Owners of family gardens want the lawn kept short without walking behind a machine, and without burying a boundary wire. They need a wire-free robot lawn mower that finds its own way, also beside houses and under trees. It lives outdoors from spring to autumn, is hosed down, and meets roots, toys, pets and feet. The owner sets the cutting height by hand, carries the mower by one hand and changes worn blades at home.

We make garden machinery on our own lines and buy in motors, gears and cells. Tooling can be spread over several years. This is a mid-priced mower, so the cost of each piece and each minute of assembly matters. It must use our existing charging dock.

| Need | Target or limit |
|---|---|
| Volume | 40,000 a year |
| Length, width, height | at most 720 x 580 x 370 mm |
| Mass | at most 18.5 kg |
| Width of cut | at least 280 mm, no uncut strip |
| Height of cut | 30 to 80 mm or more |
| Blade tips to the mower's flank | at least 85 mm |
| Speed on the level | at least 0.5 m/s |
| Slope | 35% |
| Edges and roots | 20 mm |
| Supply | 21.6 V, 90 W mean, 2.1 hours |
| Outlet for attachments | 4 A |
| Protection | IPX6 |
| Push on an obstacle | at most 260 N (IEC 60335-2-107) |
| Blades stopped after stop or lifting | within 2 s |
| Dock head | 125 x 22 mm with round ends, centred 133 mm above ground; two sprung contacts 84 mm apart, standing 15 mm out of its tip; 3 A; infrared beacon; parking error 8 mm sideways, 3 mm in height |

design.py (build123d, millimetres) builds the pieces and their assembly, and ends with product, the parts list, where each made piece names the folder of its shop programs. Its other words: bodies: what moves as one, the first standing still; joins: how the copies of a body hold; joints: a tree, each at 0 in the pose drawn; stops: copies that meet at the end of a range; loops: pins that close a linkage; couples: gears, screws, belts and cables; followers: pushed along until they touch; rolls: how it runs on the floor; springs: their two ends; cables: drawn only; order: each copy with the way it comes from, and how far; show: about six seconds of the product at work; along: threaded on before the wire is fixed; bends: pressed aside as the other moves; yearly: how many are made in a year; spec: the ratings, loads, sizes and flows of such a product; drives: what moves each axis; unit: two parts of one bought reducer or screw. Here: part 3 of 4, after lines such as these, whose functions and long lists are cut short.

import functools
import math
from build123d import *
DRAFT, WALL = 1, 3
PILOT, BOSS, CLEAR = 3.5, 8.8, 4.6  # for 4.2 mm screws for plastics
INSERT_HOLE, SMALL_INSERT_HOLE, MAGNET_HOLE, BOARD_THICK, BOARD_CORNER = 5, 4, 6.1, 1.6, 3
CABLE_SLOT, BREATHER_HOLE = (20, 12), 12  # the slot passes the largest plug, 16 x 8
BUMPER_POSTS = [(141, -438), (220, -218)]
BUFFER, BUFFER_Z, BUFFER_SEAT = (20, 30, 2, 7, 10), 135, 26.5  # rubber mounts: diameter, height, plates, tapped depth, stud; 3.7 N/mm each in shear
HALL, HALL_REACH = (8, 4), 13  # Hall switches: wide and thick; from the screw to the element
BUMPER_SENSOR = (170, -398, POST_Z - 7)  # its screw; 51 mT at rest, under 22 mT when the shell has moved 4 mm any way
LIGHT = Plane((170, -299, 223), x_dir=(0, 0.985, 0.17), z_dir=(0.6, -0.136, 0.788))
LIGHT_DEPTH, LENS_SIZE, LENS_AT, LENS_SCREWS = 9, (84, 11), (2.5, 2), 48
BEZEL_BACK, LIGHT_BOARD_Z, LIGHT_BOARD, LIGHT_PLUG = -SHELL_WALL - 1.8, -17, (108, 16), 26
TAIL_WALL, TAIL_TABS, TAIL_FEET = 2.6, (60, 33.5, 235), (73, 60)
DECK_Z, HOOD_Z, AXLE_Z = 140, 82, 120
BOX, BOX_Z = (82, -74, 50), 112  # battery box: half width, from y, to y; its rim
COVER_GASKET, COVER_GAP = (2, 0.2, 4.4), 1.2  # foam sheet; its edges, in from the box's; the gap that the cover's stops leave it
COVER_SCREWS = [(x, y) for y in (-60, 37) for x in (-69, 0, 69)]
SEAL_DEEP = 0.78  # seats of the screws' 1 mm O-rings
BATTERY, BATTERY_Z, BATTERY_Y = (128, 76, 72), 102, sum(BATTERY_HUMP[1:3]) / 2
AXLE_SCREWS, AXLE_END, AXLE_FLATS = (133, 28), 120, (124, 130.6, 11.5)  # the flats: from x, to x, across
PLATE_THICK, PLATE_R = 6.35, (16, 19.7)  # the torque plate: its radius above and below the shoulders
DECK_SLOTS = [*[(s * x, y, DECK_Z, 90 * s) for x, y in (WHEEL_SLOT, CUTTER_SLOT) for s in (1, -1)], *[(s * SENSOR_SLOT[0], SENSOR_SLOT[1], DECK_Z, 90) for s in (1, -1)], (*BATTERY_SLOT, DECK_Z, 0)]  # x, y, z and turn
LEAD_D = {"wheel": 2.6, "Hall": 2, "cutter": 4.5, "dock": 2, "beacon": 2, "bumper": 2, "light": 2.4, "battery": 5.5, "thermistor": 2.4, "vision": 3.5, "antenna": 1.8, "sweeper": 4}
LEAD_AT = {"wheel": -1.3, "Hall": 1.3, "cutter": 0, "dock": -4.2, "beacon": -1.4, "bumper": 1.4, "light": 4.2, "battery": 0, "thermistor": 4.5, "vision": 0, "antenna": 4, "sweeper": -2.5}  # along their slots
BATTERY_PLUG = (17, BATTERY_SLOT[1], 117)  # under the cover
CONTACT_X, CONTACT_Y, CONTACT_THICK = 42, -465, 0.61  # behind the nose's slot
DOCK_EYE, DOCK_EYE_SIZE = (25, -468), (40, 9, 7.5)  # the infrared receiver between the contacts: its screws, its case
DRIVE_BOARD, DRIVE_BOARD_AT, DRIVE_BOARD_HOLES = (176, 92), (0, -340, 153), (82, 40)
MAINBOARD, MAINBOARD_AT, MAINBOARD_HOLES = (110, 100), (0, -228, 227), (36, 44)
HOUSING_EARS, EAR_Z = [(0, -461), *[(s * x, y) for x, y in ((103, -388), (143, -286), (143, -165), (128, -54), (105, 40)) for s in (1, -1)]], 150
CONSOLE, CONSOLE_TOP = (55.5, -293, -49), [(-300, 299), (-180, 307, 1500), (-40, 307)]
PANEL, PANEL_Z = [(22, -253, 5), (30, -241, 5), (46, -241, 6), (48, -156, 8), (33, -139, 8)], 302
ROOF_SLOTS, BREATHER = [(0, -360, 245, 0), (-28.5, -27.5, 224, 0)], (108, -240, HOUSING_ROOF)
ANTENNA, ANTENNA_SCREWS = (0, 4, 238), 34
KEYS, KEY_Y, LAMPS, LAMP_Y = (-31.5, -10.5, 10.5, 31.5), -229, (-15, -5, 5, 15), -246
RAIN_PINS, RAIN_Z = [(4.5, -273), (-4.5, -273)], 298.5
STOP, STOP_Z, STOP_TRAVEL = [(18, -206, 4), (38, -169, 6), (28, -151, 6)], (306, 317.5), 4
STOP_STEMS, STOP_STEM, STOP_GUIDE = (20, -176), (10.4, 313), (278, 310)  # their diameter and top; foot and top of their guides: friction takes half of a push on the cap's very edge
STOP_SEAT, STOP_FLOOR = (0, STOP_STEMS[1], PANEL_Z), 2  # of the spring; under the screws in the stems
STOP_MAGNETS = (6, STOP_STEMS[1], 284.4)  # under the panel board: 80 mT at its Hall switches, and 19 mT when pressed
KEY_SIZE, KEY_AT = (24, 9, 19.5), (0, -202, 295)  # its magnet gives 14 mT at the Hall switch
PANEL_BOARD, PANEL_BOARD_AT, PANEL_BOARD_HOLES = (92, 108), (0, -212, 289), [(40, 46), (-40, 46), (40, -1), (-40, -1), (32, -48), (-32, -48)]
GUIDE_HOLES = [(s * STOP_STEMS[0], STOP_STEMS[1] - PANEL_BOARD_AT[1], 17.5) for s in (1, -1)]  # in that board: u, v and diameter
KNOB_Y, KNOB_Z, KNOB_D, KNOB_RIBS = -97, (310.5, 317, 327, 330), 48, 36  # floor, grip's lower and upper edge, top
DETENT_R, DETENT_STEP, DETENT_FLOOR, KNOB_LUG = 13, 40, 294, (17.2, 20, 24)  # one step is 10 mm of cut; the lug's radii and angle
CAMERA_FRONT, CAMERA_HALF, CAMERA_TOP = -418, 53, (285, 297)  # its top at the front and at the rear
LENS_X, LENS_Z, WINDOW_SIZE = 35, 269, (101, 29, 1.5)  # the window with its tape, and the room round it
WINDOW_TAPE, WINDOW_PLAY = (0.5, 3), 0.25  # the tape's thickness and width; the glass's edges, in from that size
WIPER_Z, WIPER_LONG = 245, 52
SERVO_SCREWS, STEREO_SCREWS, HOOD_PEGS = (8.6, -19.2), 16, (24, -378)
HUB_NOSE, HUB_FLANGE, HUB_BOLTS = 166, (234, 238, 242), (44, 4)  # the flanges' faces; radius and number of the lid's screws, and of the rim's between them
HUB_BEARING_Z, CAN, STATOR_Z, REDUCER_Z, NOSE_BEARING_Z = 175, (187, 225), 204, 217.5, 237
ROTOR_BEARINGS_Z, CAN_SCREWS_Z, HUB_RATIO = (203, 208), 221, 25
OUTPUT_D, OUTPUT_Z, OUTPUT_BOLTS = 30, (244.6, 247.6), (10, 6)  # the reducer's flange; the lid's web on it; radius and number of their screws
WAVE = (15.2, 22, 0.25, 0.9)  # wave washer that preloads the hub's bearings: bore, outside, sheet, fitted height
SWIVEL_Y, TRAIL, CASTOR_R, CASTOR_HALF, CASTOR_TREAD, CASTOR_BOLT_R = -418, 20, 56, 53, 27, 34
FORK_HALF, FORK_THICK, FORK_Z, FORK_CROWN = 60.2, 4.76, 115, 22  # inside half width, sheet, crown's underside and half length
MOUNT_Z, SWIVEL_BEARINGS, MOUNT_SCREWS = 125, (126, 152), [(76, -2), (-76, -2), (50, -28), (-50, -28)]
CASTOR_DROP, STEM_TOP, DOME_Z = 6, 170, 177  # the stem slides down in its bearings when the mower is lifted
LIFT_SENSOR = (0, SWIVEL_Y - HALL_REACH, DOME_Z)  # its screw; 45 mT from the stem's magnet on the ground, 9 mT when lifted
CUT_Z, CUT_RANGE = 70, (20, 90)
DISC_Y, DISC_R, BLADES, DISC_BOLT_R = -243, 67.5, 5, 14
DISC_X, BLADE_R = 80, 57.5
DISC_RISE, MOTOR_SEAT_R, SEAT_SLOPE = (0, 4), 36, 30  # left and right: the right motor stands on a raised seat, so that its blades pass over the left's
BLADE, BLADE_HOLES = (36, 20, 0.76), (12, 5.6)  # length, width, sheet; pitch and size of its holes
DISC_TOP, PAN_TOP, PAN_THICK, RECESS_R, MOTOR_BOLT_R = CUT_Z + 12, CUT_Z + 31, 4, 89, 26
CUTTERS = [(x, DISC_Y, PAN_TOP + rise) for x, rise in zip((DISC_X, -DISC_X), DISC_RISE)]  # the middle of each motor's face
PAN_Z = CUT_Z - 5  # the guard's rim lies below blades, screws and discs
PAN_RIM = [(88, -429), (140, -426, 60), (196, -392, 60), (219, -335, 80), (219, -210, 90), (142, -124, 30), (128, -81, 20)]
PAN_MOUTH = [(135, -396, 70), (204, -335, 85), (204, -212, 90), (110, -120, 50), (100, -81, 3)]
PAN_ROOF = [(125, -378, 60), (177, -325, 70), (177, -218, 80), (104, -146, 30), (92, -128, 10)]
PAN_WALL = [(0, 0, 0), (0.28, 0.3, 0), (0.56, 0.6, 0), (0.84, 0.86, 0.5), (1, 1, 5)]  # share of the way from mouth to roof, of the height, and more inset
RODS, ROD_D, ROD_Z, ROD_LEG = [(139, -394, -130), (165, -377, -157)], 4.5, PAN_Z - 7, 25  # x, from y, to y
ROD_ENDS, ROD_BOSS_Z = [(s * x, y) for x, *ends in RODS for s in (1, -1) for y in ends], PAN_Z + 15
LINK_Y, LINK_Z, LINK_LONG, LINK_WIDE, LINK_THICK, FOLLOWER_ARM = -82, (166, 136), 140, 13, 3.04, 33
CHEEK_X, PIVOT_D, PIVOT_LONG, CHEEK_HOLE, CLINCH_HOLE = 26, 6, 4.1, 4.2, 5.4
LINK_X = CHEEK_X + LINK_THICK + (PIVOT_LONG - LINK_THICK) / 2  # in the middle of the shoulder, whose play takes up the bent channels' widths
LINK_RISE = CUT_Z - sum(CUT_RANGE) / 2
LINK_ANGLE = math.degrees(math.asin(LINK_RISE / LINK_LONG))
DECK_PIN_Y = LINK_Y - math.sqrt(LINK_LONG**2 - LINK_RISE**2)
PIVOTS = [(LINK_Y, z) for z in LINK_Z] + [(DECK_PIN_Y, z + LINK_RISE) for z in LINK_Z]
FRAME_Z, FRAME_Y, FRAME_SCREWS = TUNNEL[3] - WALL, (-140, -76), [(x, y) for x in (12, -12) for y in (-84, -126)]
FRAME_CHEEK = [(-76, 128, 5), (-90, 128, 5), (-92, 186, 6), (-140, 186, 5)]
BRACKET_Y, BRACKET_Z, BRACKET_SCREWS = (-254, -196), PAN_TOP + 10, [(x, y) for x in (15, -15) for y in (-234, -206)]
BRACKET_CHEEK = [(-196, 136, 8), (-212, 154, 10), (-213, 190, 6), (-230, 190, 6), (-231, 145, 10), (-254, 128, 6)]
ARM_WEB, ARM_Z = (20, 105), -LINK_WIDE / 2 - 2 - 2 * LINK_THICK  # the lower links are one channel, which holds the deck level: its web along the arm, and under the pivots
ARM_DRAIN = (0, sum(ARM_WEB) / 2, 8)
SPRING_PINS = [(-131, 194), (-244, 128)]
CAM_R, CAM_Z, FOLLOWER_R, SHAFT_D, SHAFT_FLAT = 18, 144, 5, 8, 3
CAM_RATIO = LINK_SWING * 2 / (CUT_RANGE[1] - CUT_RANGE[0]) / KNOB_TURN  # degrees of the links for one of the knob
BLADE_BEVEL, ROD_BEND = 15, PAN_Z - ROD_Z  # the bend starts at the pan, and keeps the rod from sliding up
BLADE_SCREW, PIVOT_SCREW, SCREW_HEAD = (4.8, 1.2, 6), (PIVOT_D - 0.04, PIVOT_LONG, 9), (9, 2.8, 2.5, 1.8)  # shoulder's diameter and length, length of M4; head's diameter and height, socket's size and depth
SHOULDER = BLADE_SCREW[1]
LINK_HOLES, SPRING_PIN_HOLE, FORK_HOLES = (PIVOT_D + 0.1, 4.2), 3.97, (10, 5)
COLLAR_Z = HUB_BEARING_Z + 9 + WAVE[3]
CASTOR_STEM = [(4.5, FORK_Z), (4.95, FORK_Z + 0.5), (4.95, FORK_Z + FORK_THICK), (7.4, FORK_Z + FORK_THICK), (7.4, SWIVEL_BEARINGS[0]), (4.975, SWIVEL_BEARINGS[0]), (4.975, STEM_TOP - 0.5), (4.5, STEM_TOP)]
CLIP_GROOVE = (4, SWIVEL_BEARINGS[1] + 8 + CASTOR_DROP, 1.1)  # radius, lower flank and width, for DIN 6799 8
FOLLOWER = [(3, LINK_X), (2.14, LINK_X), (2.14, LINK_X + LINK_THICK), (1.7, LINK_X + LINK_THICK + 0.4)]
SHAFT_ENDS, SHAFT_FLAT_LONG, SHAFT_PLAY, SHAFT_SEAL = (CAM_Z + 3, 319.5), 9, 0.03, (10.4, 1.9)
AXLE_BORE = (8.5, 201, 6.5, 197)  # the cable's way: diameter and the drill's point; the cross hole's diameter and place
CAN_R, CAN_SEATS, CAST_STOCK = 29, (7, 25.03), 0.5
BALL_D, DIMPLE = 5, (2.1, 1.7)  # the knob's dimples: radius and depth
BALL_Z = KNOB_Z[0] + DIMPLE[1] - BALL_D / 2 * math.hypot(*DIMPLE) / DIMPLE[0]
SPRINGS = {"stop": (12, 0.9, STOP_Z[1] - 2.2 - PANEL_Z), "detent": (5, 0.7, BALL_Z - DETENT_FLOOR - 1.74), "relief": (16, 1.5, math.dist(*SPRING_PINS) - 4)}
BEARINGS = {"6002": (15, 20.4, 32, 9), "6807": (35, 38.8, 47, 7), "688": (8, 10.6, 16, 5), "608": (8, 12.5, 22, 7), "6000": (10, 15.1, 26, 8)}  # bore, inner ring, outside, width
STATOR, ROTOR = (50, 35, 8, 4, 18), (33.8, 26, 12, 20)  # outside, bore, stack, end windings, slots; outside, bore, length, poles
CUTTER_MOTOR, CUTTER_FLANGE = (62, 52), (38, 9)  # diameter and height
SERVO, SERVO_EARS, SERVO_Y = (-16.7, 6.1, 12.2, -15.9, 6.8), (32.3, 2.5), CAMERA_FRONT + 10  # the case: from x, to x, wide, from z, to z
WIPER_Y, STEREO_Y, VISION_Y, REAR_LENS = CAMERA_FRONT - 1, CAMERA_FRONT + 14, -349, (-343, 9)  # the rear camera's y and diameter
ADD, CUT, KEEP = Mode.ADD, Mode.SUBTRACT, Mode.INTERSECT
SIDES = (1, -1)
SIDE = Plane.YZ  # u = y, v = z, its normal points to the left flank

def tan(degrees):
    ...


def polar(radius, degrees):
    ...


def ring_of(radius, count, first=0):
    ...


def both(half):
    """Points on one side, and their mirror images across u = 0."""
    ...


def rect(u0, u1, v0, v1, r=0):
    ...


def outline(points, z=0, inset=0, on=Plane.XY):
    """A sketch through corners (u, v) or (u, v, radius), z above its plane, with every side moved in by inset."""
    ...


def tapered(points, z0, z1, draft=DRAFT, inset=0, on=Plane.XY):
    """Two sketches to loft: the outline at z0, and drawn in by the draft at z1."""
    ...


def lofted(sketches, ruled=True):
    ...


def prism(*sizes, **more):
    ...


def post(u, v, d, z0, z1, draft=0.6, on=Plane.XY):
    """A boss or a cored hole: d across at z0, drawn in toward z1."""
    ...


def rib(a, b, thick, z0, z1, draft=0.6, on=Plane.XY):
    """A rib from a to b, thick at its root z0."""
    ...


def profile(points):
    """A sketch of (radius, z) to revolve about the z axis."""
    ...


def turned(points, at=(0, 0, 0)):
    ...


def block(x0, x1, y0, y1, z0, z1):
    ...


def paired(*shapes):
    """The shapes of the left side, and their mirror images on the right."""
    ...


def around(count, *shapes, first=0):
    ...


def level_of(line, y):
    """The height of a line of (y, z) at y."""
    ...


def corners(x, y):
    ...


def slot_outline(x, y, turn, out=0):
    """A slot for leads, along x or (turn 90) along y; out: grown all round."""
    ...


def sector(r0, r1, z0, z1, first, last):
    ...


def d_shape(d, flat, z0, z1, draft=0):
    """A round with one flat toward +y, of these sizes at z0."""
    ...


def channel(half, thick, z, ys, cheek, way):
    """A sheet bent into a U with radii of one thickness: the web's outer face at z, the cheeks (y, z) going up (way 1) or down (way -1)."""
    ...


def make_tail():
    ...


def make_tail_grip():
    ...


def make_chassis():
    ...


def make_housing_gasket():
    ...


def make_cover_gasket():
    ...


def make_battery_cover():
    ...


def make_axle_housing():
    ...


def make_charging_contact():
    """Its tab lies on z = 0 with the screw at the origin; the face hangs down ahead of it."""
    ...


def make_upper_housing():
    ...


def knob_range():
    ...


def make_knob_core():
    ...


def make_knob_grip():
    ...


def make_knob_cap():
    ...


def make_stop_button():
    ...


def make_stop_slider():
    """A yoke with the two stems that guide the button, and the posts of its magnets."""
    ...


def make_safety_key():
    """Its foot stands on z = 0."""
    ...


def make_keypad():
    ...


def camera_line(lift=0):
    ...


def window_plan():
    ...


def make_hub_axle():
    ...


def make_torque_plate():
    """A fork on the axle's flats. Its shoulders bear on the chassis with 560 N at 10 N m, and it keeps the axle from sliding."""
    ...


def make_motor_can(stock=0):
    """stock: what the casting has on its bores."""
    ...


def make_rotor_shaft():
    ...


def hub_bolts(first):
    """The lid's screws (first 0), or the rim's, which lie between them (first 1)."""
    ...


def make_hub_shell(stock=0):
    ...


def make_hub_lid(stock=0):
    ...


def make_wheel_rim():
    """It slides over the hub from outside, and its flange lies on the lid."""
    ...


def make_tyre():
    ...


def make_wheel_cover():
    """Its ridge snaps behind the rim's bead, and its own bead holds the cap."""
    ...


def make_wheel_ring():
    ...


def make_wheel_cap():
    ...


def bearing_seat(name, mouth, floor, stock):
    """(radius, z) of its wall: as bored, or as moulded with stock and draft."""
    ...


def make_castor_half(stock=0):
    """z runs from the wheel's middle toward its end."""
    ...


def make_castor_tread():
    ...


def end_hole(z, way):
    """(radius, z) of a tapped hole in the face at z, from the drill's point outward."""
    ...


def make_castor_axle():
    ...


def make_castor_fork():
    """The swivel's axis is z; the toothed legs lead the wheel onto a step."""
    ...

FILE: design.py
def make_castor_stem():
    with BuildPart() as stem:
        revolve(profile([(0, FORK_Z), *CASTOR_STEM, (0, CASTOR_STEM[-1][1])]), Axis.Z)
        revolve(profile(rect(CLIP_GROOVE[0], 6, CLIP_GROOVE[1], sum(CLIP_GROOVE[1:]))), Axis.Z, mode=CUT)
    return stem.part


def make_castor_mount(stock=0):
    """The swivel's axis is z."""
    z, (low, high) = MOUNT_Z, SWIVEL_BEARINGS
    plan = both([(6, -68, 3), (32, -56), (83, -56, 3), (86, 22, 50), (52, 72, 60), (14, 86, 60)])
    with BuildPart() as mount:
        loft(tapered(plan, z, z + WALL), ruled=True)
        revolve(profile([(0, z), (16.2, z), (15.8, high + 8), (0, high + 8)]), Axis.Z)
        add(around(6, rib((15, 0), (46, 0), 2.2, z + 1, DECK_Z - WALL - 0.3)))
        add(turned([(0, z), *bearing_seat("6000", z, low + 8, stock), (11, low + 8), (11.2, high), *bearing_seat("6000", high + 8, high, stock)[::-1], (0, high + 8)]), mode=CUT)
        add([post(*p, CLEAR, z, z + WALL, 0) for p in MOUNT_SCREWS], mode=CUT)
        add(paired(prism([(1, -56), (1, -66), (5, -66), (26, -56)], z, z + 1.5, 5)), mode=CUT)  # pockets in the nose
    return mount.part


# ---------------------------------------------------------------- cutting deck
def pan_body(inset):
    def section(share, rise, more):
        plan = [tuple(a + (b - a) * share for a, b in zip(p, q)) for p, q in zip(PAN_MOUTH, PAN_ROOF)]
        return outline(both(plan), PAN_Z + (PAN_TOP - inset - PAN_Z) * rise, (inset - WALL) * (1.4 - share) + more)

    return lofted([section(*row) for row in PAN_WALL], False)


def motor_seat(inset):
    """The roof steps up under the right motor, with an even wall."""
    x, y, top = CUTTERS[1]
    return post(x, y, 2 * (MOTOR_SEAT_R - inset * tan(SEAT_SLOPE / 2)), top - inset, PAN_TOP - inset - 1, SEAT_SLOPE - 90)


def make_deck_pan():
    rim, recess = both(PAN_RIM), lambda out: prism(both([(RECESS_R, -460), (RECESS_R, SWIVEL_Y + RECESS_R, RECESS_R - 1)]), PAN_Z - 1, PAN_TOP + 1, -DRAFT, -out)
    with BuildPart() as room:
        add([pan_body(PAN_THICK), motor_seat(PAN_THICK)])
        add(recess(PAN_THICK), mode=CUT)
    with BuildPart() as pan:
        add([pan_body(0), motor_seat(0)])
        loft(tapered(rim, PAN_Z, PAN_Z + PAN_THICK), ruled=True)
        add((prism(rim, PAN_Z + 1, PAN_Z + 12, inset=0.4) - prism(rim, PAN_Z + 1, PAN_Z + 12, -DRAFT, 3.4)) & block(-300, 300, -500, -100, 0, 200))  # lip
        add([*[post(*p, 9, ROD_BOSS_Z, PAN_Z + 1, -0.6) for p in ROD_ENDS], *[post(*p, BOSS, BRACKET_Z, PAN_TOP - 1, -0.6) for p in BRACKET_SCREWS]])
        add([room.part, recess(0)], mode=CUT)
        holes = paired(prism(rect(109, 119, -420, -400, 4.8), PAN_Z, PAN_Z + PAN_THICK, -0.6)) + [post(x, y, 42, z - PAN_THICK, z, -0.6) for x, y, z in CUTTERS]
        holes += [hole for p in ROD_ENDS for hole in (post(*p, ROD_D - 0.04, PAN_Z, PAN_Z + 6, 0), post(*p, ROD_D + 0.1, PAN_Z + 6, ROD_BOSS_Z, -0.6))]
        holes += [prism(rect(x - 4, x + 4, y - 3.4, y - 1), PAN_Z, PAN_Z + 1.5) for x, y in ROD_ENDS[::2]]  # cross slots at the front holes
        holes += [post(x, y, 4.5, z, z + PAN_THICK, 0) for x, y, z in motor_screws()] + [post(*p, PILOT, BRACKET_Z, PAN_TOP - 1, 0.5) for p in BRACKET_SCREWS]
        add(holes, mode=CUT)
    return pan.part


def motor_screws():
    return [(x + u, y + v, z - PAN_THICK) for x, y, z in CUTTERS for u, v in ring_of(MOTOR_BOLT_R, 3, 90)]


def guard_rod(k):
    """It lies along y with its middle at the origin; both ends are bent up."""
    half = (RODS[k][2] - RODS[k][1]) / 2
    with BuildPart() as rod:
        with BuildLine(SIDE):
            FilletPolyline((-half, ROD_LEG), (-half, 0), (half, 0), (half, ROD_LEG), radius=ROD_BEND)
        with BuildSketch(Plane((0, -half, ROD_LEG))):
            Circle(ROD_D / 2)
        sweep()
    return rod.part


def make_inner_rod():
    return guard_rod(0)


def make_outer_rod():
    return guard_rod(1)


def make_cutting_disc():
    """z = 0 is the cutting plane; one blade lies toward -x."""
    low, plate, top, wall = -4, 2, DISC_TOP - CUT_Z, 2.5
    star = [(*polar(r, 72 * k + a), round_) for k in range(BLADES) for r, a, round_ in ((39.5, -19, 6), (63.5, -14, 6), (63.5, 14, 6), (39.5, 19, 6))]
    seats = ring_of(BLADE_R, BLADES, 180)
    with BuildPart() as disc:
        revolve(profile([(0, plate), (DISC_R, plate), (DISC_R - 0.2, plate + 7), (DISC_R - 2, plate + 7), (DISC_R - 2.3, plate + wall), (29, plate + wall), (22.5, top), (0, top)]), Axis.Z)
        loft(tapered(star, plate, low, 15), ruled=True)
        add([boss for p in seats for boss in (post(*p, 10, plate + 1, plate + 8), post(*p, 10, plate + 1, SHOULDER))])
        add(turned([(0, low), (33, low), (21.3, top - wall), (8.6, top - wall), (8.3, top - wall - 3), (0, top - wall - 3)]), mode=CUT)
        add(turned([(29, plate + wall), (33.1, -0.2), (34.3, -0.2), (35.5, plate + wall)]), mode=CUT)
        add(around(BLADES, prism([(31.5, -9.8, 2), (59, -12.6, 4), (59, 12.6, 4), (31.5, 9.8, 2)], plate + wall, low + wall, 15)), mode=CUT)
        add([post(0, 0, 12, top, top - 3, 2), *[post(*p, 4.5, top - wall, top, 0) for p in ring_of(DISC_BOLT_R, 3)], *[post(*p, INSERT_HOLE - 0.04, SHOULDER, SHOULDER + 7.3, 0) for p in seats]], mode=CUT)
    return disc.part


def make_blade():
    """Its middle lies at the origin."""
    (long, wide, thick), (pitch, hole) = BLADE, BLADE_HOLES
    land = thick / tan(BLADE_BEVEL)
    with BuildPart() as blade:
        extrude(outline(both([(wide / 2, 0), (wide / 2 - land, thick)]), on=SIDE), long / 2, both=True)
        with Locations((pitch / 2, 0), (-pitch / 2, 0)):
            Hole(hole / 2)
    return blade.part


def shoulder_screw(d, long, thread):
    """The end of its shoulder lies on z = 0, and the thread points to -z."""
    head, high, key, deep = SCREW_HEAD
    with BuildPart() as screw:
        revolve(profile([(0, -thread), (1.5, -thread), (2, 0.5 - thread), (2, -0.7), (1.78, -0.7), (1.78, 0), (d / 2, 0), (d / 2, long), (head / 2, long), (head / 2, long + high - 0.8), (head / 2 - 1.2, long + high), (0, long + high)]), Axis.Z)
        extrude(outline(ring_of(key / math.sqrt(3), 6), long + high), deep, dir=(0, 0, -1), mode=CUT)
    return screw.part


def make_blade_screw():
    return shoulder_screw(*BLADE_SCREW)


def make_pivot_screw():
    return shoulder_screw(*PIVOT_SCREW)


# ---------------------------------------------------------------- lift
def make_lift_frame():
    with BuildPart() as frame:
        add(channel(CHEEK_X, LINK_THICK, FRAME_Z, FRAME_Y, FRAME_CHEEK, -1))
        add([post(*p, CLINCH_HOLE, FRAME_Z - LINK_THICK, FRAME_Z, 0) for p in FRAME_SCREWS] + [post(0, KNOB_Y, SHAFT_D + 0.2, FRAME_Z - LINK_THICK, FRAME_Z, 0)], mode=CUT)
        add([*[post(*p, CHEEK_HOLE, -40, 40, 0, SIDE) for p in PIVOTS[:2]], post(*SPRING_PINS[0], SPRING_PIN_HOLE, -40, 40, 0, SIDE)], mode=CUT)
    return frame.part


def make_deck_bracket():
    with BuildPart() as bracket:
        add(channel(CHEEK_X, LINK_THICK, BRACKET_Z, BRACKET_Y, BRACKET_CHEEK, 1))
        add([post(*p, CLEAR, BRACKET_Z, BRACKET_Z + LINK_THICK, 0) for p in BRACKET_SCREWS], mode=CUT)
        add([*[post(*p, CHEEK_HOLE, -40, 40, 0, SIDE) for p in PIVOTS[2:]], post(*SPRING_PINS[1], SPRING_PIN_HOLE, -40, 40, 0, SIDE)], mode=CUT)
    return bracket.part


def make_lift_link():
    with BuildPart() as link:
        with BuildSketch():
            with Locations((LINK_LONG / 2, 0)):
                SlotCenterToCenter(LINK_LONG, LINK_WIDE)
            with Locations((0, 0), (LINK_LONG, 0)):
                Circle(LINK_HOLES[0] / 2, mode=CUT)
            with Locations((FOLLOWER_ARM, 0)):
                Circle(LINK_HOLES[1] / 2, mode=CUT)
        extrude(amount=LINK_THICK)
    return link.part


def arm_cheek():
    (y0, y1), r = ARM_WEB, LINK_WIDE / 2
    return [(y1, -r, 1.5), *[(y, z, r - 0.1) for y, z in ((LINK_LONG + r, -r), (LINK_LONG + r, r), (-r, r), (-r, -r))], (y0, -r, 1.5)]


def make_swing_arm():
    """The frame's pivot is the x axis, and the deck's lies at y = LINK_LONG."""
    with BuildPart() as arm:
        add(channel(LINK_X, LINK_THICK, ARM_Z, ARM_WEB, arm_cheek(), 1))
        add([post(*ARM_DRAIN, ARM_Z, ARM_Z + LINK_THICK, 0), *[post(y, 0, LINK_HOLES[0], -40, 40, 0, SIDE) for y in (0, LINK_LONG)]], mode=CUT)
    return arm.part


def make_cam_follower():
    with BuildPart() as follower:
        revolve(profile([(0, FOLLOWER[-1][1]), *FOLLOWER[::-1], *[(r, -z) for r, z in FOLLOWER], (0, -FOLLOWER[-1][1])]), Axis.Z)
        Sphere(FOLLOWER_R)
    return follower.part


def ramp_z(angle):
    """The height of the cam's ramp, angle degrees round from the follower."""
    slope = math.atan(FOLLOWER_ARM * CAM_RATIO / CAM_R)
    return LINK_Z[0] + polar(FOLLOWER_ARM, LINK_ANGLE - angle * CAM_RATIO)[1] - FOLLOWER_R / math.cos(slope)


def make_height_cam():
    low, high = knob_range()
    top = FRAME_Z - LINK_THICK - 0.3
    angles = [-high - 20 + k * (high - low + 40) / 32 for k in range(33)]
    lean = lambda a: (ramp_z(a) - CAM_Z) * tan(DRAFT)
    sections = [profile([(CAM_R - 2.2, CAM_Z + 1), (CAM_R + 2.2, CAM_Z + 1), (CAM_R + 2.2 - lean(a), ramp_z(a)), (CAM_R - 2.2 + lean(a), ramp_z(a))]).rotate(Axis.Z, a - 90) for a in angles]
    with BuildPart() as cam:
        revolve(profile([(0, CAM_Z), (CAM_R + 2.8, CAM_Z), (CAM_R + 2.7, CAM_Z + 3), (7.2, CAM_Z + 3), (6.5, top), (0, top)]), Axis.Z)
        add(lofted(sections, False) - [prism(rect(10, 30, 0, s * 0.6), CAM_Z, top, -DRAFT).rotate(Axis.Z, a - 90 - s * 0.8) for a, s in ((angles[0], -1), (angles[-1], 1))])
        add([d_shape(SHAFT_D - 0.04, SHAFT_FLAT - 0.02, CAM_Z + 3, CAM_Z + 11, -0.6), post(0, 0, SHAFT_D + 0.2, CAM_Z + 11, top, -0.6), post(0, 0, 4.5, CAM_Z + 3, CAM_Z, -0.6)], mode=CUT)
    return cam.part


def make_height_shaft():
    z0, z1 = SHAFT_ENDS
    r = SHAFT_D / 2 - SHAFT_PLAY
    with BuildPart() as shaft:
        revolve(profile([*end_hole(z0, 1), (r - 0.4, z0), (r, z0 + 0.4), (r, z1 - 0.4), (r - 0.4, z1), *end_hole(z1, -1)[::-1]]), Axis.Z)
        add([block(-5, 5, SHAFT_FLAT - SHAFT_PLAY, 5, *ends) for ends in ((z0, z0 + SHAFT_FLAT_LONG), (z1 - SHAFT_FLAT_LONG, z1))], mode=CUT)
    return shaft.part


def coil(outer, wire, long):
    with BuildPart() as spring:
        revolve(profile(rect(outer / 2 - wire, outer / 2, 0, long)), Axis.Z)
    return spring.part


def make_stop_spring():
    return coil(*SPRINGS["stop"])


def make_detent_spring():
    return coil(*SPRINGS["detent"])


def make_relief_spring():
    return coil(*SPRINGS["relief"])


# ---------------------------------------------------------------- circuit boards, bare
def board(size, holes, openings=()):
    with BuildPart() as plate:
        with BuildSketch():
            RectangleRounded(*size, BOARD_CORNER)
            for u, v, d in [*[(*p, 3.2) for p in holes], *openings]:
                with Locations((u, v)):
                    Circle(d / 2, mode=CUT)
        extrude(amount=BOARD_THICK)
    return plate.part


def make_drive_board():
    return board(DRIVE_BOARD, corners(*DRIVE_BOARD_HOLES))


def make_mainboard():
    return board(MAINBOARD, corners(*MAINBOARD_HOLES))


def make_panel_board():
    return board(PANEL_BOARD, PANEL_BOARD_HOLES, GUIDE_HOLES)


def make_light_board():
    return board(LIGHT_BOARD, [(s * LENS_SCREWS, 0) for s in SIDES])


# ---------------------------------------------------------------- standard parts
@functools.cache
def screw(d, long, head, key, point):
    """head: (radius, z) from its bearing face up; key: the socket's width across flats; point: (radius, length) of the tip."""
    with BuildPart() as part:
        revolve(profile([(0, -long), (point[0], -long), (d / 2, point[1] - long), (d / 2, 0), *head, (0, head[-1][1])]), Axis.Z)
        extrude(outline(ring_of(key / math.sqrt(3), 6), head[-1][1]), 0.55 * head[-1][1], dir=(0, 0, -1), mode=CUT)
    return part.part


def tapping_screw(d, long):
    r = {4.2: 4, 2.9: 2.75, 2.2: 2.1}[d]
    return screw(d, long, ((r, 0), (r, 0.48 * d), (0.65 * r, 0.83 * d)), 0.7 * d, (0.1 * d, 0.8 * d))


def button_screw(d, long):
    return screw(d, long, ((0.95 * d, 0), (0.95 * d, 0.08 * d), (0.86 * d, 0.22 * d), (0.39 * d, 0.55 * d)), d / 2 + 0.5, (0.39 * d, 0.12 * d))


def cap_screw(d, long):
    return screw(d, long, ((3.5, 0), (3.5, 3.6), (3.15, d)), 3, (0.39 * d, 0.12 * d))


def pan_screw(d, long):
    return screw(d, long, ((d, 0), (d, 0.36 * d), (0.6 * d, 0.8 * d)), 1.3, (0.38 * d, 0.12 * d))


def make_lock_nut():
    with BuildPart() as nut:
        extrude(outline(ring_of(7 / math.sqrt(3), 6)), 3.2, dir=(0, 0, 1))
        revolve(profile([(0, 0), (3.5, 0), (4.1, 0.45), (4.1, 2.75), (3.5, 3.2), (0, 3.2)]), Axis.Z, mode=KEEP)
        revolve(profile([(0, 3.2), (3.3, 3.2), (3.3, 4.4), (2.8, 5), (0, 5)]), Axis.Z)
        add(post(0, 0, 4, 0, 5, 0), mode=CUT)
    return nut.part


def make_clinch_nut():
    return revolved([(2, -0.9), (CLINCH_HOLE / 2, -0.9), (CLINCH_HOLE / 2, 0), (3.95, 0), (3.95, 2), (2, 2)])


def revolved(points):
    with BuildPart() as part:
        revolve(profile(points), Axis.Z)
    return part.part


def washer(bore, d, z0, z1):
    return revolved(rect(bore / 2, d / 2, z0, z1))


def pin(d, long, edge):
    return revolved([(0, 0), (d / 2 - edge, 0), (d / 2, edge), (d / 2, long - edge), (d / 2 - edge, long), (0, long)])


def raceway(name, play):
    _, ring, _, wide = BEARINGS[name]
    return [(ring / 2 + play, 0.3 * wide + play / 2), (ring / 2 + play - 0.6, 0.3 * wide + play / 2), (ring / 2 + play - 0.6, 0.7 * wide - play / 2), (ring / 2 + play, 0.7 * wide - play / 2)]


def inner_ring(name):
    bore, ring, _, wide = BEARINGS[name]
    return revolved([(bore / 2, wide), (bore / 2, 0), (ring / 2, 0), *raceway(name, 0), (ring / 2, wide)])


def outer_ring(name):
    _, ring, d, wide = BEARINGS[name]
    return revolved([(ring / 2 + 0.1, 0.3), (0.43 * d, 0.3), (0.43 * d, 0), (d / 2, 0), (d / 2, wide), (0.43 * d, wide), (0.43 * d, wide - 0.3), (ring / 2 + 0.1, wide - 0.3), *raceway(name, 0.1)[::-1]])


def o_ring(bore, cord):
    with BuildPart() as ring:
        Torus((bore + cord) / 2, cord / 2)
    return ring.part


def make_e_clip():
    with BuildPart() as clip:
        add(washer(8, 16, 0, 1))
        extrude(outline(both([(3.2, 0), (3.2, -3), (5, -9)])), 1, dir=(0, 0, 1), mode=CUT)
    return clip.part


def make_ball():
    with BuildPart() as ball:
        Sphere(BALL_D / 2)
    return ball.part


def make_shaft_seal():
    return revolved([(12.6, 0), (13, 0.7), (13, 6.3), (12.6, 7), (11.7, 7), (11.5, 2), (9.6, 2), (9.3, 3), (10.3, 4.6), (9.6, 6.6), (9.1, 6.6), (7.5, 5), (8.9, 2), (9, 0)])


def make_blade_insert():
    return revolved([(2.05, 0), (INSERT_HOLE / 2, 0), (INSERT_HOLE / 2, -6), (2, -6), (2, -0.8), (2.05, -0.8)])


def make_light_pipe():
    return revolved([(0, -9.2), (1.2, -9.2), (1.4, -9), (1.4, 0), (2, 0), (2, 0.3), (1.2, 0.6), (0, 0.6)])


def make_breather():
    r = BREATHER_HOLE / 2
    return revolved([(0, 2), (4, 2), (4, 4), (8, 4, 1), (8, 0), (r, 0), (r, -WALL), (r + 0.5, -WALL), (r - 0.5, -WALL - 2), (4, -WALL - 2), (4, 1.7), (0, 1.7)])

def make_grommet(*leads):
    """Its top closes round each lead."""
    ring = lambda out, z: outline(slot_outline(0, 0, 0, out), z)
    with BuildPart() as grommet:
        loft([ring(2, 0), ring(1.6, 2)], ruled=True)
        extrude(ring(0, 0), WALL, dir=(0, 0, -1))
        loft([ring(0.7, -WALL), ring(-0.5, -WALL - 2)], ruled=True)
        extrude(ring(-3, 0), WALL + 2, dir=(0, 0, -1), mode=CUT)
        add([post(LEAD_AT[lead], 0, LEAD_D[lead], -1, 2, 0) for lead in leads], mode=CUT)
    return grommet.part


def make_axle_bung():
    with BuildPart() as bung:
        add(post(0, 0, AXLE_BORE[0] + 0.8, 0, 8, 0))
        add([post(LEAD_AT[lead], 0, LEAD_D[lead], 0, 8, 0) for lead in ("wheel", "Hall")], mode=CUT)
    return bung.part


def make_wave_washer():
    bore, d, sheet, high = WAVE
    rise = (high - sheet) / 2
    edge = lambda r: Edge.make_spline([(*polar(r, a), rise + polar(rise, 3 * a)[0]) for a in range(0, 360, 10)], periodic=True)
    with BuildPart() as spring:
        extrude(Face.make_surface_from_curves(edge(bore / 2), edge(d / 2)), sheet, dir=(0, 0, 1))
    return spring.part


def make_buffer_foot():
    d, _, plate, tapped_deep, _ = BUFFER
    return revolved([(2, 0), (d / 2 - 0.3, 0), (d / 2 - 0.3, plate), (3.1, plate), (3.1, tapped_deep + 1), (0, tapped_deep + 1), (0, tapped_deep), (2, tapped_deep)])


def make_buffer_rubber():
    d, high, plate, tapped_deep, _ = BUFFER
    return revolved([(3.12, plate), (d / 2, plate), (d / 2, high - plate), (0, high - plate), (0, tapped_deep + 1.02), (3.12, tapped_deep + 1.02)])


def make_buffer_head():
    d, high, plate, _, stud = BUFFER
    return revolved([(0, high - plate), (d / 2 - 0.3, high - plate), (d / 2 - 0.3, high), (2, high), (2, high + stud - 0.5), (1.5, high + stud), (0, high + stud)])


def make_ring_terminal():
    with BuildPart() as terminal:
        add([post(0, 0, 5.5, 0, 0.8, 0), block(0, 7, -1.7, 1.7, 0, 0.8), post(0, 2, 4, 6, 15, 0, SIDE)])
        add([post(0, 0, 3.2, 0, 0.8, 0), post(0, 2, 2.6, 8, 15, 0, SIDE)], mode=CUT)
    return terminal.part


# ---------------------------------------------------------------- bought units
def make_stator_stack():
    d, bore, stack, _, slots = STATOR
    with BuildPart() as part:
        add(washer(bore, d, 0, stack))
        add(around(slots, block(bore / 2 - 1.2, bore / 2 + 1.2, -0.6, 0.6, 0, stack)), mode=CUT)
    return part.part


def make_stator_windings():
    d, bore, stack, end, slots = STATOR
    with BuildPart() as part:
        add([washer(bore + 2.6, d - 3.2, z, z + end) for z in (-end, stack)])
        add(around(slots, *[block(bore / 2, d / 2, -0.4, 0.4, z - 3, z + 3) for z in (-end, stack + end)]), mode=CUT)
    return part.part


def make_hall_board():
    d, bore, stack, end, _ = STATOR
    with BuildPart() as part:
        add(sector(bore / 2 + 0.4, d / 2 - 2, stack + end, stack + end + 1.2, -90, 90))
        add([block(bore / 2 + 0.15, bore / 2 + 1.15, -1.4, 1.4, stack + 0.2, stack + end + 1).rotate(Axis.Z, a) for a in (-12, 0, 12)])
    return part.part


def make_magnet_ring():
    d, bore, long, poles = ROTOR
    with BuildPart() as part:
        add(washer(bore, d, -2, long - 2))
        add(around(poles, block(d / 2 - 2, d / 2 + 1, -0.25, 0.25, -2, long - 2)), mode=CUT)
    return part.part


def make_reducer_case():
    z, nose, seat, bore = REDUCER_Z, NOSE_BEARING_Z, BEARINGS["6807"][0] / 2 - 0.01, OUTPUT_D / 2 + 0.2
    with BuildPart() as case:
        revolve(profile([(7.2, z), (24.5, z), (25, z + 0.5), (25, CAN[1]), (29, CAN[1]), (29, nose - 1), (19.2, nose - 1), (19.2, nose), (seat, nose), (seat, nose + 6.6), (seat - 0.4, nose + 7), (bore, nose + 7), (bore, 230), (7.2, 230)]), Axis.Z)
        add(around(3, post(0, CAN_SCREWS_Z, 3, 19, 26, 0, SIDE)), mode=CUT)
    return case.part


def make_reducer_input():
    with BuildPart() as sun:
        add(post(0, 0, 14, REDUCER_Z + 1.5, 230, 0))
        add(d_shape(8, SHAFT_FLAT + 0.03, REDUCER_Z, 228), mode=CUT)
    return sun.part


def make_reducer_output():
    """The planet carrier floats in the case, and the hub's lid carries it."""
    with BuildPart() as carrier:
        revolve(profile([(0, 230.5), (7, 230.5), (7, 231), (OUTPUT_D / 2, 231), (OUTPUT_D / 2, OUTPUT_Z[0]), (0, OUTPUT_Z[0])]), Axis.Z)
        add([post(*p, 4, OUTPUT_Z[0] - 8, OUTPUT_Z[0], 0) for p in ring_of(*OUTPUT_BOLTS)], mode=CUT)
    return carrier.part


def make_cutter_motor():
    """Its face lies on z = 0, and its spigot points down."""
    r, high = CUTTER_MOTOR[0] / 2, CUTTER_MOTOR[1]
    with BuildPart() as case:
        revolve(profile([(5.1, -4), (20.8, -4), (20.8, 0), (r, 0), (r, 10), (r - 1.5, 10), (r - 1.5, high, 4), (0, high), (0, high - 4), (5.1, high - 4)]), Axis.Z)
        add([post(*p, 4, 0, 8, 0) for p in ring_of(MOTOR_BOLT_R, 3, 90)], mode=CUT)
    return case.part


def make_cutter_rotor():
    """The face of its flange lies on z = 0."""
    r, high = CUTTER_FLANGE[0] / 2, CUTTER_FLANGE[1]
    with BuildPart() as rotor:
        revolve(profile([(0, -2.5), (5.5, -2.5), (5.9, 0), (r, 0), (r, high), (9, high), (9, 14), (5, 14), (5, 66), (0, 66)]), Axis.Z)
        add([post(*p, 4, 0, high, 0) for p in ring_of(DISC_BOLT_R, 3)], mode=CUT)
    return rotor.part


def make_servo_case():
    (x0, x1, wide, z0, z1), (long, thick) = SERVO, SERVO_EARS
    with BuildPart() as case:
        add([block(x0, x1, -wide / 2, wide / 2, z0, z1), block((x0 + x1 - long) / 2, (x0 + x1 + long) / 2, -wide / 2, wide / 2, 0, thick)])
        add([post(0, 0, 5.2, z1 - 4, z1, 0), *[post(x, 0, 2.3, 0, thick, 0) for x in SERVO_SCREWS]], mode=CUT)
    return case.part


def make_servo_output():
    end = SERVO_Y - WIPER_Y + 2.6
    with BuildPart() as shaft:
        add([post(0, 0, 4.96, SERVO[4] - 3.9, end - 2.6, 0), d_shape(4.96, 1.97, end - 3, end)])
        add(post(0, 0, 2, end - 4.5, end, 0), mode=CUT)
    return shaft.part


def make_stereo_camera():
    """Its board's front lies on z = 0, and its lenses look along z."""
    long = STEREO_Y - CAMERA_FRONT - WINDOW_SIZE[2] - 0.2
    barrel = [(0, 0), (8, 0), (8, long), (6.2, long), (5.6, long - 0.6), (3.6, long - 0.6), (3.2, long - 1.4), (0, long - 0.6)]
    with BuildPart() as camera:
        extrude(outline(rect(-46, 46, -10, 10, 3)), BOARD_THICK, dir=(0, 0, -1))
        add([block(-6, 6, -4, 4, -6, -1), *[turned(barrel, (s * LENS_X, 0, 0)) for s in SIDES]])
        add([post(s * STEREO_SCREWS, 0, 3.2, -BOARD_THICK, 0, 0) for s in SIDES], mode=CUT)
    return camera.part


def make_window():
    with BuildPart() as glass:
        extrude(outline(window_plan(), 0, WINDOW_PLAY), WINDOW_SIZE[2] - WINDOW_TAPE[0], dir=(0, 0, 1))
    return glass.part


def make_vision_module():
    """Its heat spreader lies on z = 0; the rear camera stands on it."""
    with BuildPart() as module:
        add([block(-25, 25, -28, 28, -3, 0), block(-27, 27, -29, 29, -4.6, -3), block(-8, 8, -27, -21, -9, -4), block(-8, 8, 12, 18, -9, -4)])
        y, r = REAR_LENS[0] - VISION_Y + 0.8, REAR_LENS[1] / 2 - 0.4
        add(turned([(0, 0), (r, 0), (r, 12), (r - 1, 12), (r - 1.2, 11.4), (0, 12.4)], (0, y, 0)))
    return module.part


def make_battery():
    (wide, long, high), (x, y, z) = BATTERY, Vector(BATTERY_PLUG) - Vector(0, BATTERY_Y, BATTERY_Z)
    with BuildPart() as pack:
        extrude(outline(rect(-wide / 2, wide / 2, -long / 2, long / 2, 8)), high, dir=(0, 0, 1))
        add(block(x - 10, x, y - 8, 1 - long / 2, z - 5, z + 5))  # its socket
        add(block(x - 7, x, y - 6.5, y + 6.5, z - 3, z + 3), mode=CUT)
    return pack.part


def make_battery_plug():
    """Its shoulder is the origin, and it points to -x."""
    with BuildPart() as plug_:
        add([block(0, 15, -8, 8, -4, 4), block(-7, 0, -6.52, 6.52, -3.02, 3.02)])
    return plug_.part


def make_battery_pad():
    with BuildPart() as pad:
        Box(60, 40, 4.5, align=(Align.CENTER, Align.CENTER, Align.MIN))
    return pad.part


def make_antenna():
    with BuildPart() as antenna:
        extrude(outline(rect(-39, 39, -24, 24, 4)), BOARD_THICK, dir=(0, 0, 1))
        add([block(-20, 20, -20, 20, 1, 7.6), block(-12.5, 12.5, -12.5, 12.5, 7, 11.6)])
        add([post(s * ANTENNA_SCREWS, 0, 3.2, 0, BOARD_THICK, 0) for s in SIDES], mode=CUT)
    return antenna.part


def make_socket():
    with BuildPart() as socket:
        revolve(profile([(0, -7.5), (8, -7.5), (8, -2.5), (9.5, -2.5), (9.5, 0), (8, 0), (8, 11.5), (6.6, 11.5), (6.6, 1), (0, 1)]), Axis.Z)
        add([post(*p, 1.5, -12, 9.5, 0) for p in ring_of(3.8, 4, 45)])
    return socket.part


def make_socket_nut():
    with BuildPart() as nut:
        extrude(outline(ring_of(18 / math.sqrt(3), 6)), 2, dir=(0, 0, 1))
        add(post(0, 0, 16, 0, 2, 0), mode=CUT)
    return nut.part


def make_hall_switch():
    """Its screw is the origin, and its element lies toward +y, in the middle of the case's thickness."""
    wide, thick = HALL
    with BuildPart() as switch:
        add([block(-wide / 2, wide / 2, -3.5, 4, 0, 2), block(-wide / 2, wide / 2, 4, HALL_REACH + 4, 0, thick)])
        add(post(0, 0, 3.2, 0, 2, 0), mode=CUT)
    return switch.part


def make_dock_eye():
    """Its screws lie on the x axis, and it looks toward -y."""
    (x, _), (wide, long, high) = DOCK_EYE, DOCK_EYE_SIZE
    with BuildPart() as eye:
        extrude(outline(rect(-wide / 2, wide / 2, 1 - long, 1, 2)), high, dir=(0, 0, 1))
        extrude(outline(rect(-x - 3.5, x + 3.5, -3.5, 2.2, 1)), 2, dir=(0, 0, 1))
        add([post(s * x, 0, 3.2, 0, 2, 0) for s in SIDES], mode=CUT)
    return eye.part


# ---------------------------------------------------------------- places
def down(points, z=None):
    """Places of screws that point down."""
    return [Pos(p[0], p[1], p[2] if z is None else z) for p in points]


def up(points, z=None):
    return [place * Rot(180, 0, 0) for place in down(points, z)]


def pair(x, *rest):
    return [(x, *rest), (-x, *rest)]


def on_each(frames, *places):
    return [frame * place for frame in frames for place in places]


def at_heights(frames, *heights):
    return on_each(frames, *[Pos(0, 0, z) for z in heights])


def across(x, y, z):
    """z points along x, away from the middle."""
    return Location(Plane((x, y, z), (0, math.copysign(1, x), 0), (math.copysign(1, x), 0, 0)))


def ahead(x, y, z):
    return Location(Plane((x, y, z), (1, 0, 0), (0, -1, 0)))


def mirrored(plane):
    """The plane's twin on the right side, for a piece mirrored across its own x = 0."""
    (x, y, z), u, n = plane.origin, plane.x_dir, plane.z_dir
    return Plane((-x, y, z), (u.X, -u.Y, -u.Z), (-n.X, n.Y, n.Z))


SLOTS = [Pos(x, y, z) * Rot(0, 0, turn) for x, y, z, turn in DECK_SLOTS + ROOF_SLOTS]
HUBS = [Rot(0, 0, a) * Location(Plane((0, 0, AXLE_Z), (0, 1, 0), (1, 0, 0))) for a in (0, 180)]
STATORS = on_each(HUBS, Pos(0, 0, STATOR_Z + STATOR[2]) * Rot(180, 0, 0))
SWIVEL, KNOB = Pos(0, SWIVEL_Y), Pos(0, KNOB_Y)
CASTOR = Location(Plane((0, SWIVEL_Y + TRAIL, CASTOR_R), (0, 1, 0), (1, 0, 0)))
HALVES = [CASTOR, CASTOR * Rot(180, 0, 0)]
DISCS = at_heights(down(CUTTERS), CUT_Z - PAN_TOP)
SEATS = on_each(DISCS, *[Rot(0, 0, 180 + k * 360 / BLADES) * Pos(BLADE_R, 0) for k in range(BLADES)])
LINKS = [Location(Plane((x, LINK_Y, LINK_Z[0]), (0, DECK_PIN_Y - LINK_Y, LINK_RISE), (1, 0, 0))) for x in (LINK_X, -LINK_X - LINK_THICK)]
SWING_ARM = Pos(0, *PIVOTS[1]) * Rot(-LINK_ANGLE, 0, 180)
FOLLOWER_AT = (LINKS[0] * Pos(FOLLOWER_ARM, 0, -LINK_X)).position
RELIEF = Plane((0, *SPRING_PINS[1]), z_dir=Vector(0, *SPRING_PINS[0]) - Vector(0, *SPRING_PINS[1])).offset(2)
LENSES = [LIGHT.location * Pos(LENS_AT), mirrored(LIGHT).location * Pos(-LENS_AT[0], LENS_AT[1])]
POSTS = [p for post_ in BUMPER_POSTS for p in pair(*post_)]
WIPER, SERVO_AT = ahead(0, WIPER_Y, WIPER_Z), ahead(0, SERVO_Y, WIPER_Z)
VISION = Location(Plane((0, VISION_Y, level_of(camera_line(), VISION_Y)), (1, 0, 0), (0, CAMERA_TOP[0] - CAMERA_TOP[1], CONSOLE[1] - CAMERA_FRONT)))
TERMINAL_Z, CONTACTS = DECK_Z + CONTACT_THICK, pair(CONTACT_X, CONTACT_Y)
HALL_SWITCHES = [*pair(*BUMPER_SENSOR), LIFT_SENSOR]


def board_screws(at, holes, z):
    return [(at[0] + u, at[1] + v, at[2] + z) for u, v in holes]


if __name__ == "__main__":
    screw_42x13, screw_29x95, screw_m4x8 = tapping_screw(4.2, 13), tapping_screw(2.9, 9.5), button_screw(4, 8)
    insert, magnet, link, pivot_screw = washer(4, 5, -6, 0), pin(6, 3, 0.2), make_lift_link(), make_pivot_screw()
    hall_switch, large_washer = make_hall_switch(), washer(4.3, 12, 0, 1)
    copies = lambda piece, places: [place * piece for place in places]
    assembly = Compound(children=[
        make_chassis(),  # Chassis-1
        *copies(insert, up(COVER_SCREWS, BOX_Z)),  # Cover insert
        *copies(make_grommet("wheel", "Hall"), SLOTS[:2]),  # Wheel grommet
        *copies(make_grommet("cutter"), SLOTS[2:4]),  # Cutter grommet
        SLOTS[4] * make_grommet("dock", "beacon", "bumper", "light"),  # Left grommet-1
        SLOTS[5] * make_grommet("dock", "bumper", "light"),  # Right grommet-1
        SLOTS[6] * make_grommet("battery", "thermistor"),  # Battery grommet-1
        SLOTS[7] * make_grommet("vision"),  # Camera grommet-1
        SLOTS[8] * make_grommet("antenna", "sweeper"),  # Rear grommet-1
        *copies(washer(3, SMALL_INSERT_HOLE, -6, 0), down(CONTACTS, DECK_Z)),  # Contact insert
        *copies(make_charging_contact(), down(CONTACTS, DECK_Z)),  # Charging contact
        *copies(make_ring_terminal(), [p * Rot(0, 0, a) for p, a in zip(down(CONTACTS, TERMINAL_Z), (0, 180))]),  # Ring terminal
        *copies(washer(3.2, 7, 0, 0.5), down(CONTACTS, TERMINAL_Z + 0.8)),  # Contact washer
        *copies(button_screw(3, 8), down(CONTACTS, TERMINAL_Z + 1.3)),  # Contact screw
        *copies(hall_switch, down(HALL_SWITCHES[:2])),  # Bumper sensor
        Pos(LIFT_SENSOR) * hall_switch,  # Lift sensor-1
        Pos(0, DOCK_EYE[1], DECK_Z) * make_dock_eye(),  # Dock receiver-1
        *copies(screw_29x95, at_heights(down(HALL_SWITCHES + pair(*DOCK_EYE, DECK_Z)), 2)),  # Sensor screw
        Pos(0, BATTERY_Y, BATTERY_Z) * make_battery(),  # Battery-1
        Pos(0, BATTERY_Y, BATTERY_Z + BATTERY[2]) * make_battery_pad(),  # Battery pad-1
        Pos(BATTERY_PLUG) * make_battery_plug(),  # Battery plug-1
        Pos(0, 0, BOX_Z - (COVER_GAP + COVER_GASKET[0]) / 2) * make_cover_gasket(),  # Cover gasket-1
        make_battery_cover(),  # Battery cover-1
        *copies(o_ring(6, 1), down(COVER_SCREWS, BOX_Z - SEAL_DEEP / 2)),  # Cover O-ring
        *copies(cap_screw(4, 12), up(COVER_SCREWS, BOX_Z - 4)),  # Cover screw
        Pos(DRIVE_BOARD_AT) * make_drive_board(),  # Drive board-1
        Pos(MAINBOARD_AT) * make_mainboard(),  # Mainboard-1
        *copies(screw_29x95, down(board_screws(DRIVE_BOARD_AT, corners(*DRIVE_BOARD_HOLES), BOARD_THICK) + board_screws(MAINBOARD_AT, corners(*MAINBOARD_HOLES), BOARD_THICK))),  # Board screw
        *copies(make_axle_housing(), [Rot(0, 0, 0), Rot(0, 0, 180)]),  # Axle housing
        *copies(screw_42x13, up(corners(*AXLE_SCREWS), AXLE_Z - WALL)),  # Axle screw
        *copies(make_hub_axle(), HUBS),  # Hub axle
        *copies(make_torque_plate(), at_heights(HUBS, (sum(AXLE_FLATS[:2]) - PLATE_THICK) / 2)),  # Torque plate
        *copies(make_axle_bung(), at_heights(HUBS, AXLE_END)),  # Axle bung
        *copies(washer(5.6, AXLE_BORE[2] - 0.06, 4.3, 7.3), on_each(HUBS, *[Pos(0, 0, AXLE_BORE[3]) * Rot(0, 90 * s, 0) for s in SIDES])),  # Cable bush
        *copies(make_motor_can(), HUBS),  # Motor can
        *copies(make_stator_stack(), STATORS),  # Stator stack
        *copies(make_stator_windings(), STATORS),  # Stator windings
        *copies(make_hall_board(), STATORS),  # Hall board
        *copies(make_magnet_ring(), STATORS),  # Magnet ring
        *copies(make_rotor_shaft(), HUBS),  # Rotor shaft
        *copies(inner_ring("688"), at_heights(HUBS, *ROTOR_BEARINGS_Z)),  # Rotor bearing inner
        *copies(outer_ring("688"), at_heights(HUBS, *ROTOR_BEARINGS_Z)),  # Rotor bearing outer
        *copies(make_reducer_case(), HUBS),  # Reducer case
        *copies(make_reducer_input(), HUBS),  # Reducer input
        *copies(make_reducer_output(), HUBS),  # Reducer output
        *copies(button_screw(3, 8), on_each(HUBS, *[Rot(0, 0, a) * across(CAN_R - 0.04, 0, CAN_SCREWS_Z) for a in (0, 120, 240)])),  # Can screw
        *copies(make_hub_shell(), HUBS),  # Hub shell
        *copies(make_shaft_seal(), at_heights(HUBS, HUB_NOSE + 1)),  # Hub seal
        *copies(inner_ring("6002"), at_heights(HUBS, HUB_BEARING_Z)),  # Hub bearing inner
        *copies(outer_ring("6002"), at_heights(HUBS, HUB_BEARING_Z)),  # Hub bearing outer
        *copies(make_wave_washer(), at_heights(HUBS, COLLAR_Z - WAVE[3])),  # Hub spring
        *copies(inner_ring("6807"), at_heights(HUBS, NOSE_BEARING_Z)),  # Lid bearing inner
        *copies(outer_ring("6807"), at_heights(HUBS, NOSE_BEARING_Z)),  # Lid bearing outer
        *copies(o_ring(70, 1.5), at_heights(HUBS, HUB_FLANGE[1] + 0.57)),  # Lid O-ring
        *copies(o_ring(27, 1), at_heights(HUBS, OUTPUT_Z[0] + 0.375)),  # Output O-ring
        *copies(make_hub_lid(), HUBS),  # Hub lid
        *copies(button_screw(4, 12), on_each(HUBS, *down(hub_bolts(0), HUB_FLANGE[2]))),  # Lid screw
        *copies(button_screw(4, 10), on_each(HUBS, *down(ring_of(*OUTPUT_BOLTS), OUTPUT_Z[1]))),  # Output screw
        *copies(make_wheel_rim(), HUBS),  # Wheel rim
        *copies(make_tyre(), HUBS),  # Tyre
        *copies(large_washer, on_each(HUBS, *down(hub_bolts(1), HUB_FLANGE[2] + WALL))),  # Wheel washer
        *copies(button_screw(4, 16), on_each(HUBS, *down(hub_bolts(1), HUB_FLANGE[2] + WALL + 1))),  # Wheel screw
        *copies(make_wheel_cover(), HUBS),  # Wheel cover
        *copies(make_wheel_ring(), HUBS),  # Wheel ring
        *copies(make_wheel_cap(), HUBS),  # Wheel cap
        SWIVEL * make_castor_mount(),  # Castor mount-1
        *copies(screw_42x13, on_each([SWIVEL], *up(MOUNT_SCREWS, MOUNT_Z))),  # Mount screw
        *copies(inner_ring("6000"), at_heights([SWIVEL], *SWIVEL_BEARINGS)),  # Swivel bearing inner
        *copies(outer_ring("6000"), at_heights([SWIVEL], *SWIVEL_BEARINGS)),  # Swivel bearing outer
        SWIVEL * washer(10.3, 14, SWIVEL_BEARINGS[0] + 8, SWIVEL_BEARINGS[1]),  # Swivel spacer-1
        SWIVEL * make_castor_stem(),  # Castor stem-1
        SWIVEL * Pos(0, 0, STEM_TOP) * magnet,  # Lift magnet-1
        SWIVEL * Pos(0, 0, CLIP_GROOVE[1]) * make_e_clip(),  # Stem clip-1
        SWIVEL * make_castor_fork(),  # Castor fork-1
        CASTOR * make_castor_axle(),  # Castor axle-1
        *copies(button_screw(4, 12), at_heights(HALVES, FORK_HALF + FORK_THICK)),  # Fork screw
        *copies(inner_ring("608"), at_heights(HALVES, CASTOR_HALF - 7)),  # Castor bearing inner
        *copies(outer_ring("608"), at_heights(HALVES, CASTOR_HALF - 7)),  # Castor bearing outer
        *copies(make_castor_half(), HALVES),  # Castor half
        CASTOR * make_castor_tread(),  # Castor tread-1
        *copies(tapping_screw(2.9, 13), on_each(HALVES, *down(ring_of(CASTOR_BOLT_R, 3, 90), 3))),  # Castor screw
        make_lift_frame(),  # Lift frame-1
        *copies(washer(4, 14, 0, 1.5), down(FRAME_SCREWS, FRAME_Z + WALL)),  # Frame washer
        *copies(make_clinch_nut(), up(FRAME_SCREWS, FRAME_Z - LINK_THICK)),  # Clinch nut
        *copies(button_screw(4, 12), down(FRAME_SCREWS, FRAME_Z + WALL + 1.5)),  # Frame screw
        *copies(link, LINKS),  # Lift link
        SWING_ARM * make_swing_arm(),  # Swing arm-1
        LINKS[0] * Pos(FOLLOWER_ARM, 0, -LINK_X) * make_cam_follower(),  # Cam follower-1
        *copies(pivot_screw, [across(*p) for pivot in PIVOTS for p in pair(CHEEK_X + LINK_THICK, *pivot)]),  # Pivot screw
        *copies(make_lock_nut(), [across(*p) * Rot(180, 0, 0) for pivot in PIVOTS for p in pair(CHEEK_X, *pivot)]),  # Pivot nut
        *copies(pin(4, 60, 0.4), [across(-30, *p) * Rot(180, 0, 0) for p in SPRING_PINS]),  # Spring pin
        RELIEF.location * make_relief_spring(),  # Relief spring-1
        KNOB * make_height_shaft(),  # Height shaft-1
        *copies(o_ring(7.5, 1.5), at_heights([KNOB], FRAME_Z + SHAFT_SEAL[1] / 2, KNOB_Z[0] - SHAFT_SEAL[1] / 2)),  # Shaft O-ring
        KNOB * make_height_cam(),  # Height cam-1
        KNOB * Pos(0, 0, CAM_Z) * Rot(180, 0, 0) * screw_m4x8,  # Cam screw-1
        make_deck_bracket(),  # Deck bracket-1
        make_deck_pan(),  # Deck pan-1
        *copies(screw_42x13, down(BRACKET_SCREWS, BRACKET_Z + LINK_THICK)),  # Bracket screw
        *copies(make_inner_rod(), down(pair(RODS[0][0], sum(RODS[0][1:]) / 2), ROD_Z)),  # Inner rod
        *copies(make_outer_rod(), down(pair(RODS[1][0], sum(RODS[1][1:]) / 2), ROD_Z)),  # Outer rod
        *copies(washer(ROD_D - 0.2, 9, 0, 0.3), down(ROD_ENDS, ROD_BOSS_Z)),  # Rod clip
        *copies(make_cutter_motor(), at_heights(DISCS, PAN_TOP - CUT_Z)),  # Cutter motor
        *copies(make_cutter_rotor(), at_heights(DISCS, DISC_TOP - CUT_Z)),  # Cutter rotor
        *copies(button_screw(4, 10), up(motor_screws())),  # Motor screw
        *copies(make_cutting_disc(), DISCS),  # Cutting disc
        *copies(screw_m4x8, on_each(DISCS, *up(ring_of(DISC_BOLT_R, 3), DISC_TOP - CUT_Z - 2.5))),  # Disc screw
        *copies(make_blade_insert(), on_each(SEATS, *up([(0, 0, SHOULDER)]))),  # Blade insert
        *copies(make_blade(), on_each(SEATS, *up([(BLADE_HOLES[0] / 2, 0, BLADE[2])]))),  # Blade
        *copies(make_blade_screw(), on_each(SEATS, *up([(0, 0, SHOULDER)]))),  # Blade screw
        Pos(0, 0, DECK_Z) * make_housing_gasket(),  # Housing gasket-1
        make_upper_housing(),  # Upper housing-1
        Pos(BREATHER) * make_breather(),  # Breather-1
        *copies(screw_42x13, down(HOUSING_EARS, EAR_Z + WALL)),  # Housing screw
        make_keypad(),  # Keypad-1

        *copies(make_light_pipe(), down([(x, LAMP_Y) for x in LAMPS], PANEL_Z)),  # Light pipe
        Pos(PANEL_BOARD_AT) * make_panel_board(),  # Panel board-1
        *copies(screw_29x95, up(board_screws(PANEL_BOARD_AT, PANEL_BOARD_HOLES, 0))),  # Panel screw
        *copies(pin(3, 10, 0.3), down(RAIN_PINS, RAIN_Z - 9)),  # Rain pin
        make_stop_button(),  # Stop button-1
        make_stop_slider(),  # Stop slider-1
        *copies(magnet, down(pair(*STOP_MAGNETS))),  # Stop magnet
        Pos(STOP_SEAT) * make_stop_spring(),  # Stop spring-1
        *copies(washer(STOP_STEM[0] - 0.4, STOP_STEM[0] + 2.6, 0, 1.4), down(pair(*STOP_STEMS), STOP_GUIDE[0])),  # Stop seal
        *copies(screw_29x95, up(pair(*STOP_STEMS), STOP_Z[0] - STOP_FLOOR)),  # Stop screw
        Pos(KEY_AT) * make_safety_key(),  # Safety key-1
        ahead(0, KEY_AT[1] + KEY_SIZE[1] / 2, KEY_AT[2] + 4.2) * magnet,  # Key magnet-1
        KNOB * Pos(0, -DETENT_R, DETENT_FLOOR) * make_detent_spring(),  # Detent spring-1
        KNOB * Pos(0, -DETENT_R, BALL_Z) * make_ball(),  # Detent ball-1
        KNOB * make_knob_core(),  # Knob core-1
        KNOB * make_knob_grip(),  # Knob grip-1
        KNOB * Pos(0, 0, SHAFT_ENDS[1] + 2.5) * screw_m4x8,  # Knob screw-1
        KNOB * make_knob_cap(),  # Knob cap-1
        Pos(ANTENNA) * make_antenna(),  # Antenna-1
        *copies(screw_29x95, down(pair(ANTENNA_SCREWS, ANTENNA[1]), ANTENNA[2] + BOARD_THICK)),  # Antenna screw
        make_tail(),  # Tail-1
        *copies(screw_42x13, down(pair(*TAIL_TABS[:2], TAIL_TABS[2] + WALL) + pair(*TAIL_FEET, DECK_Z + TAIL_WALL))),  # Tail screw
        make_tail_grip(),  # Tail grip-1
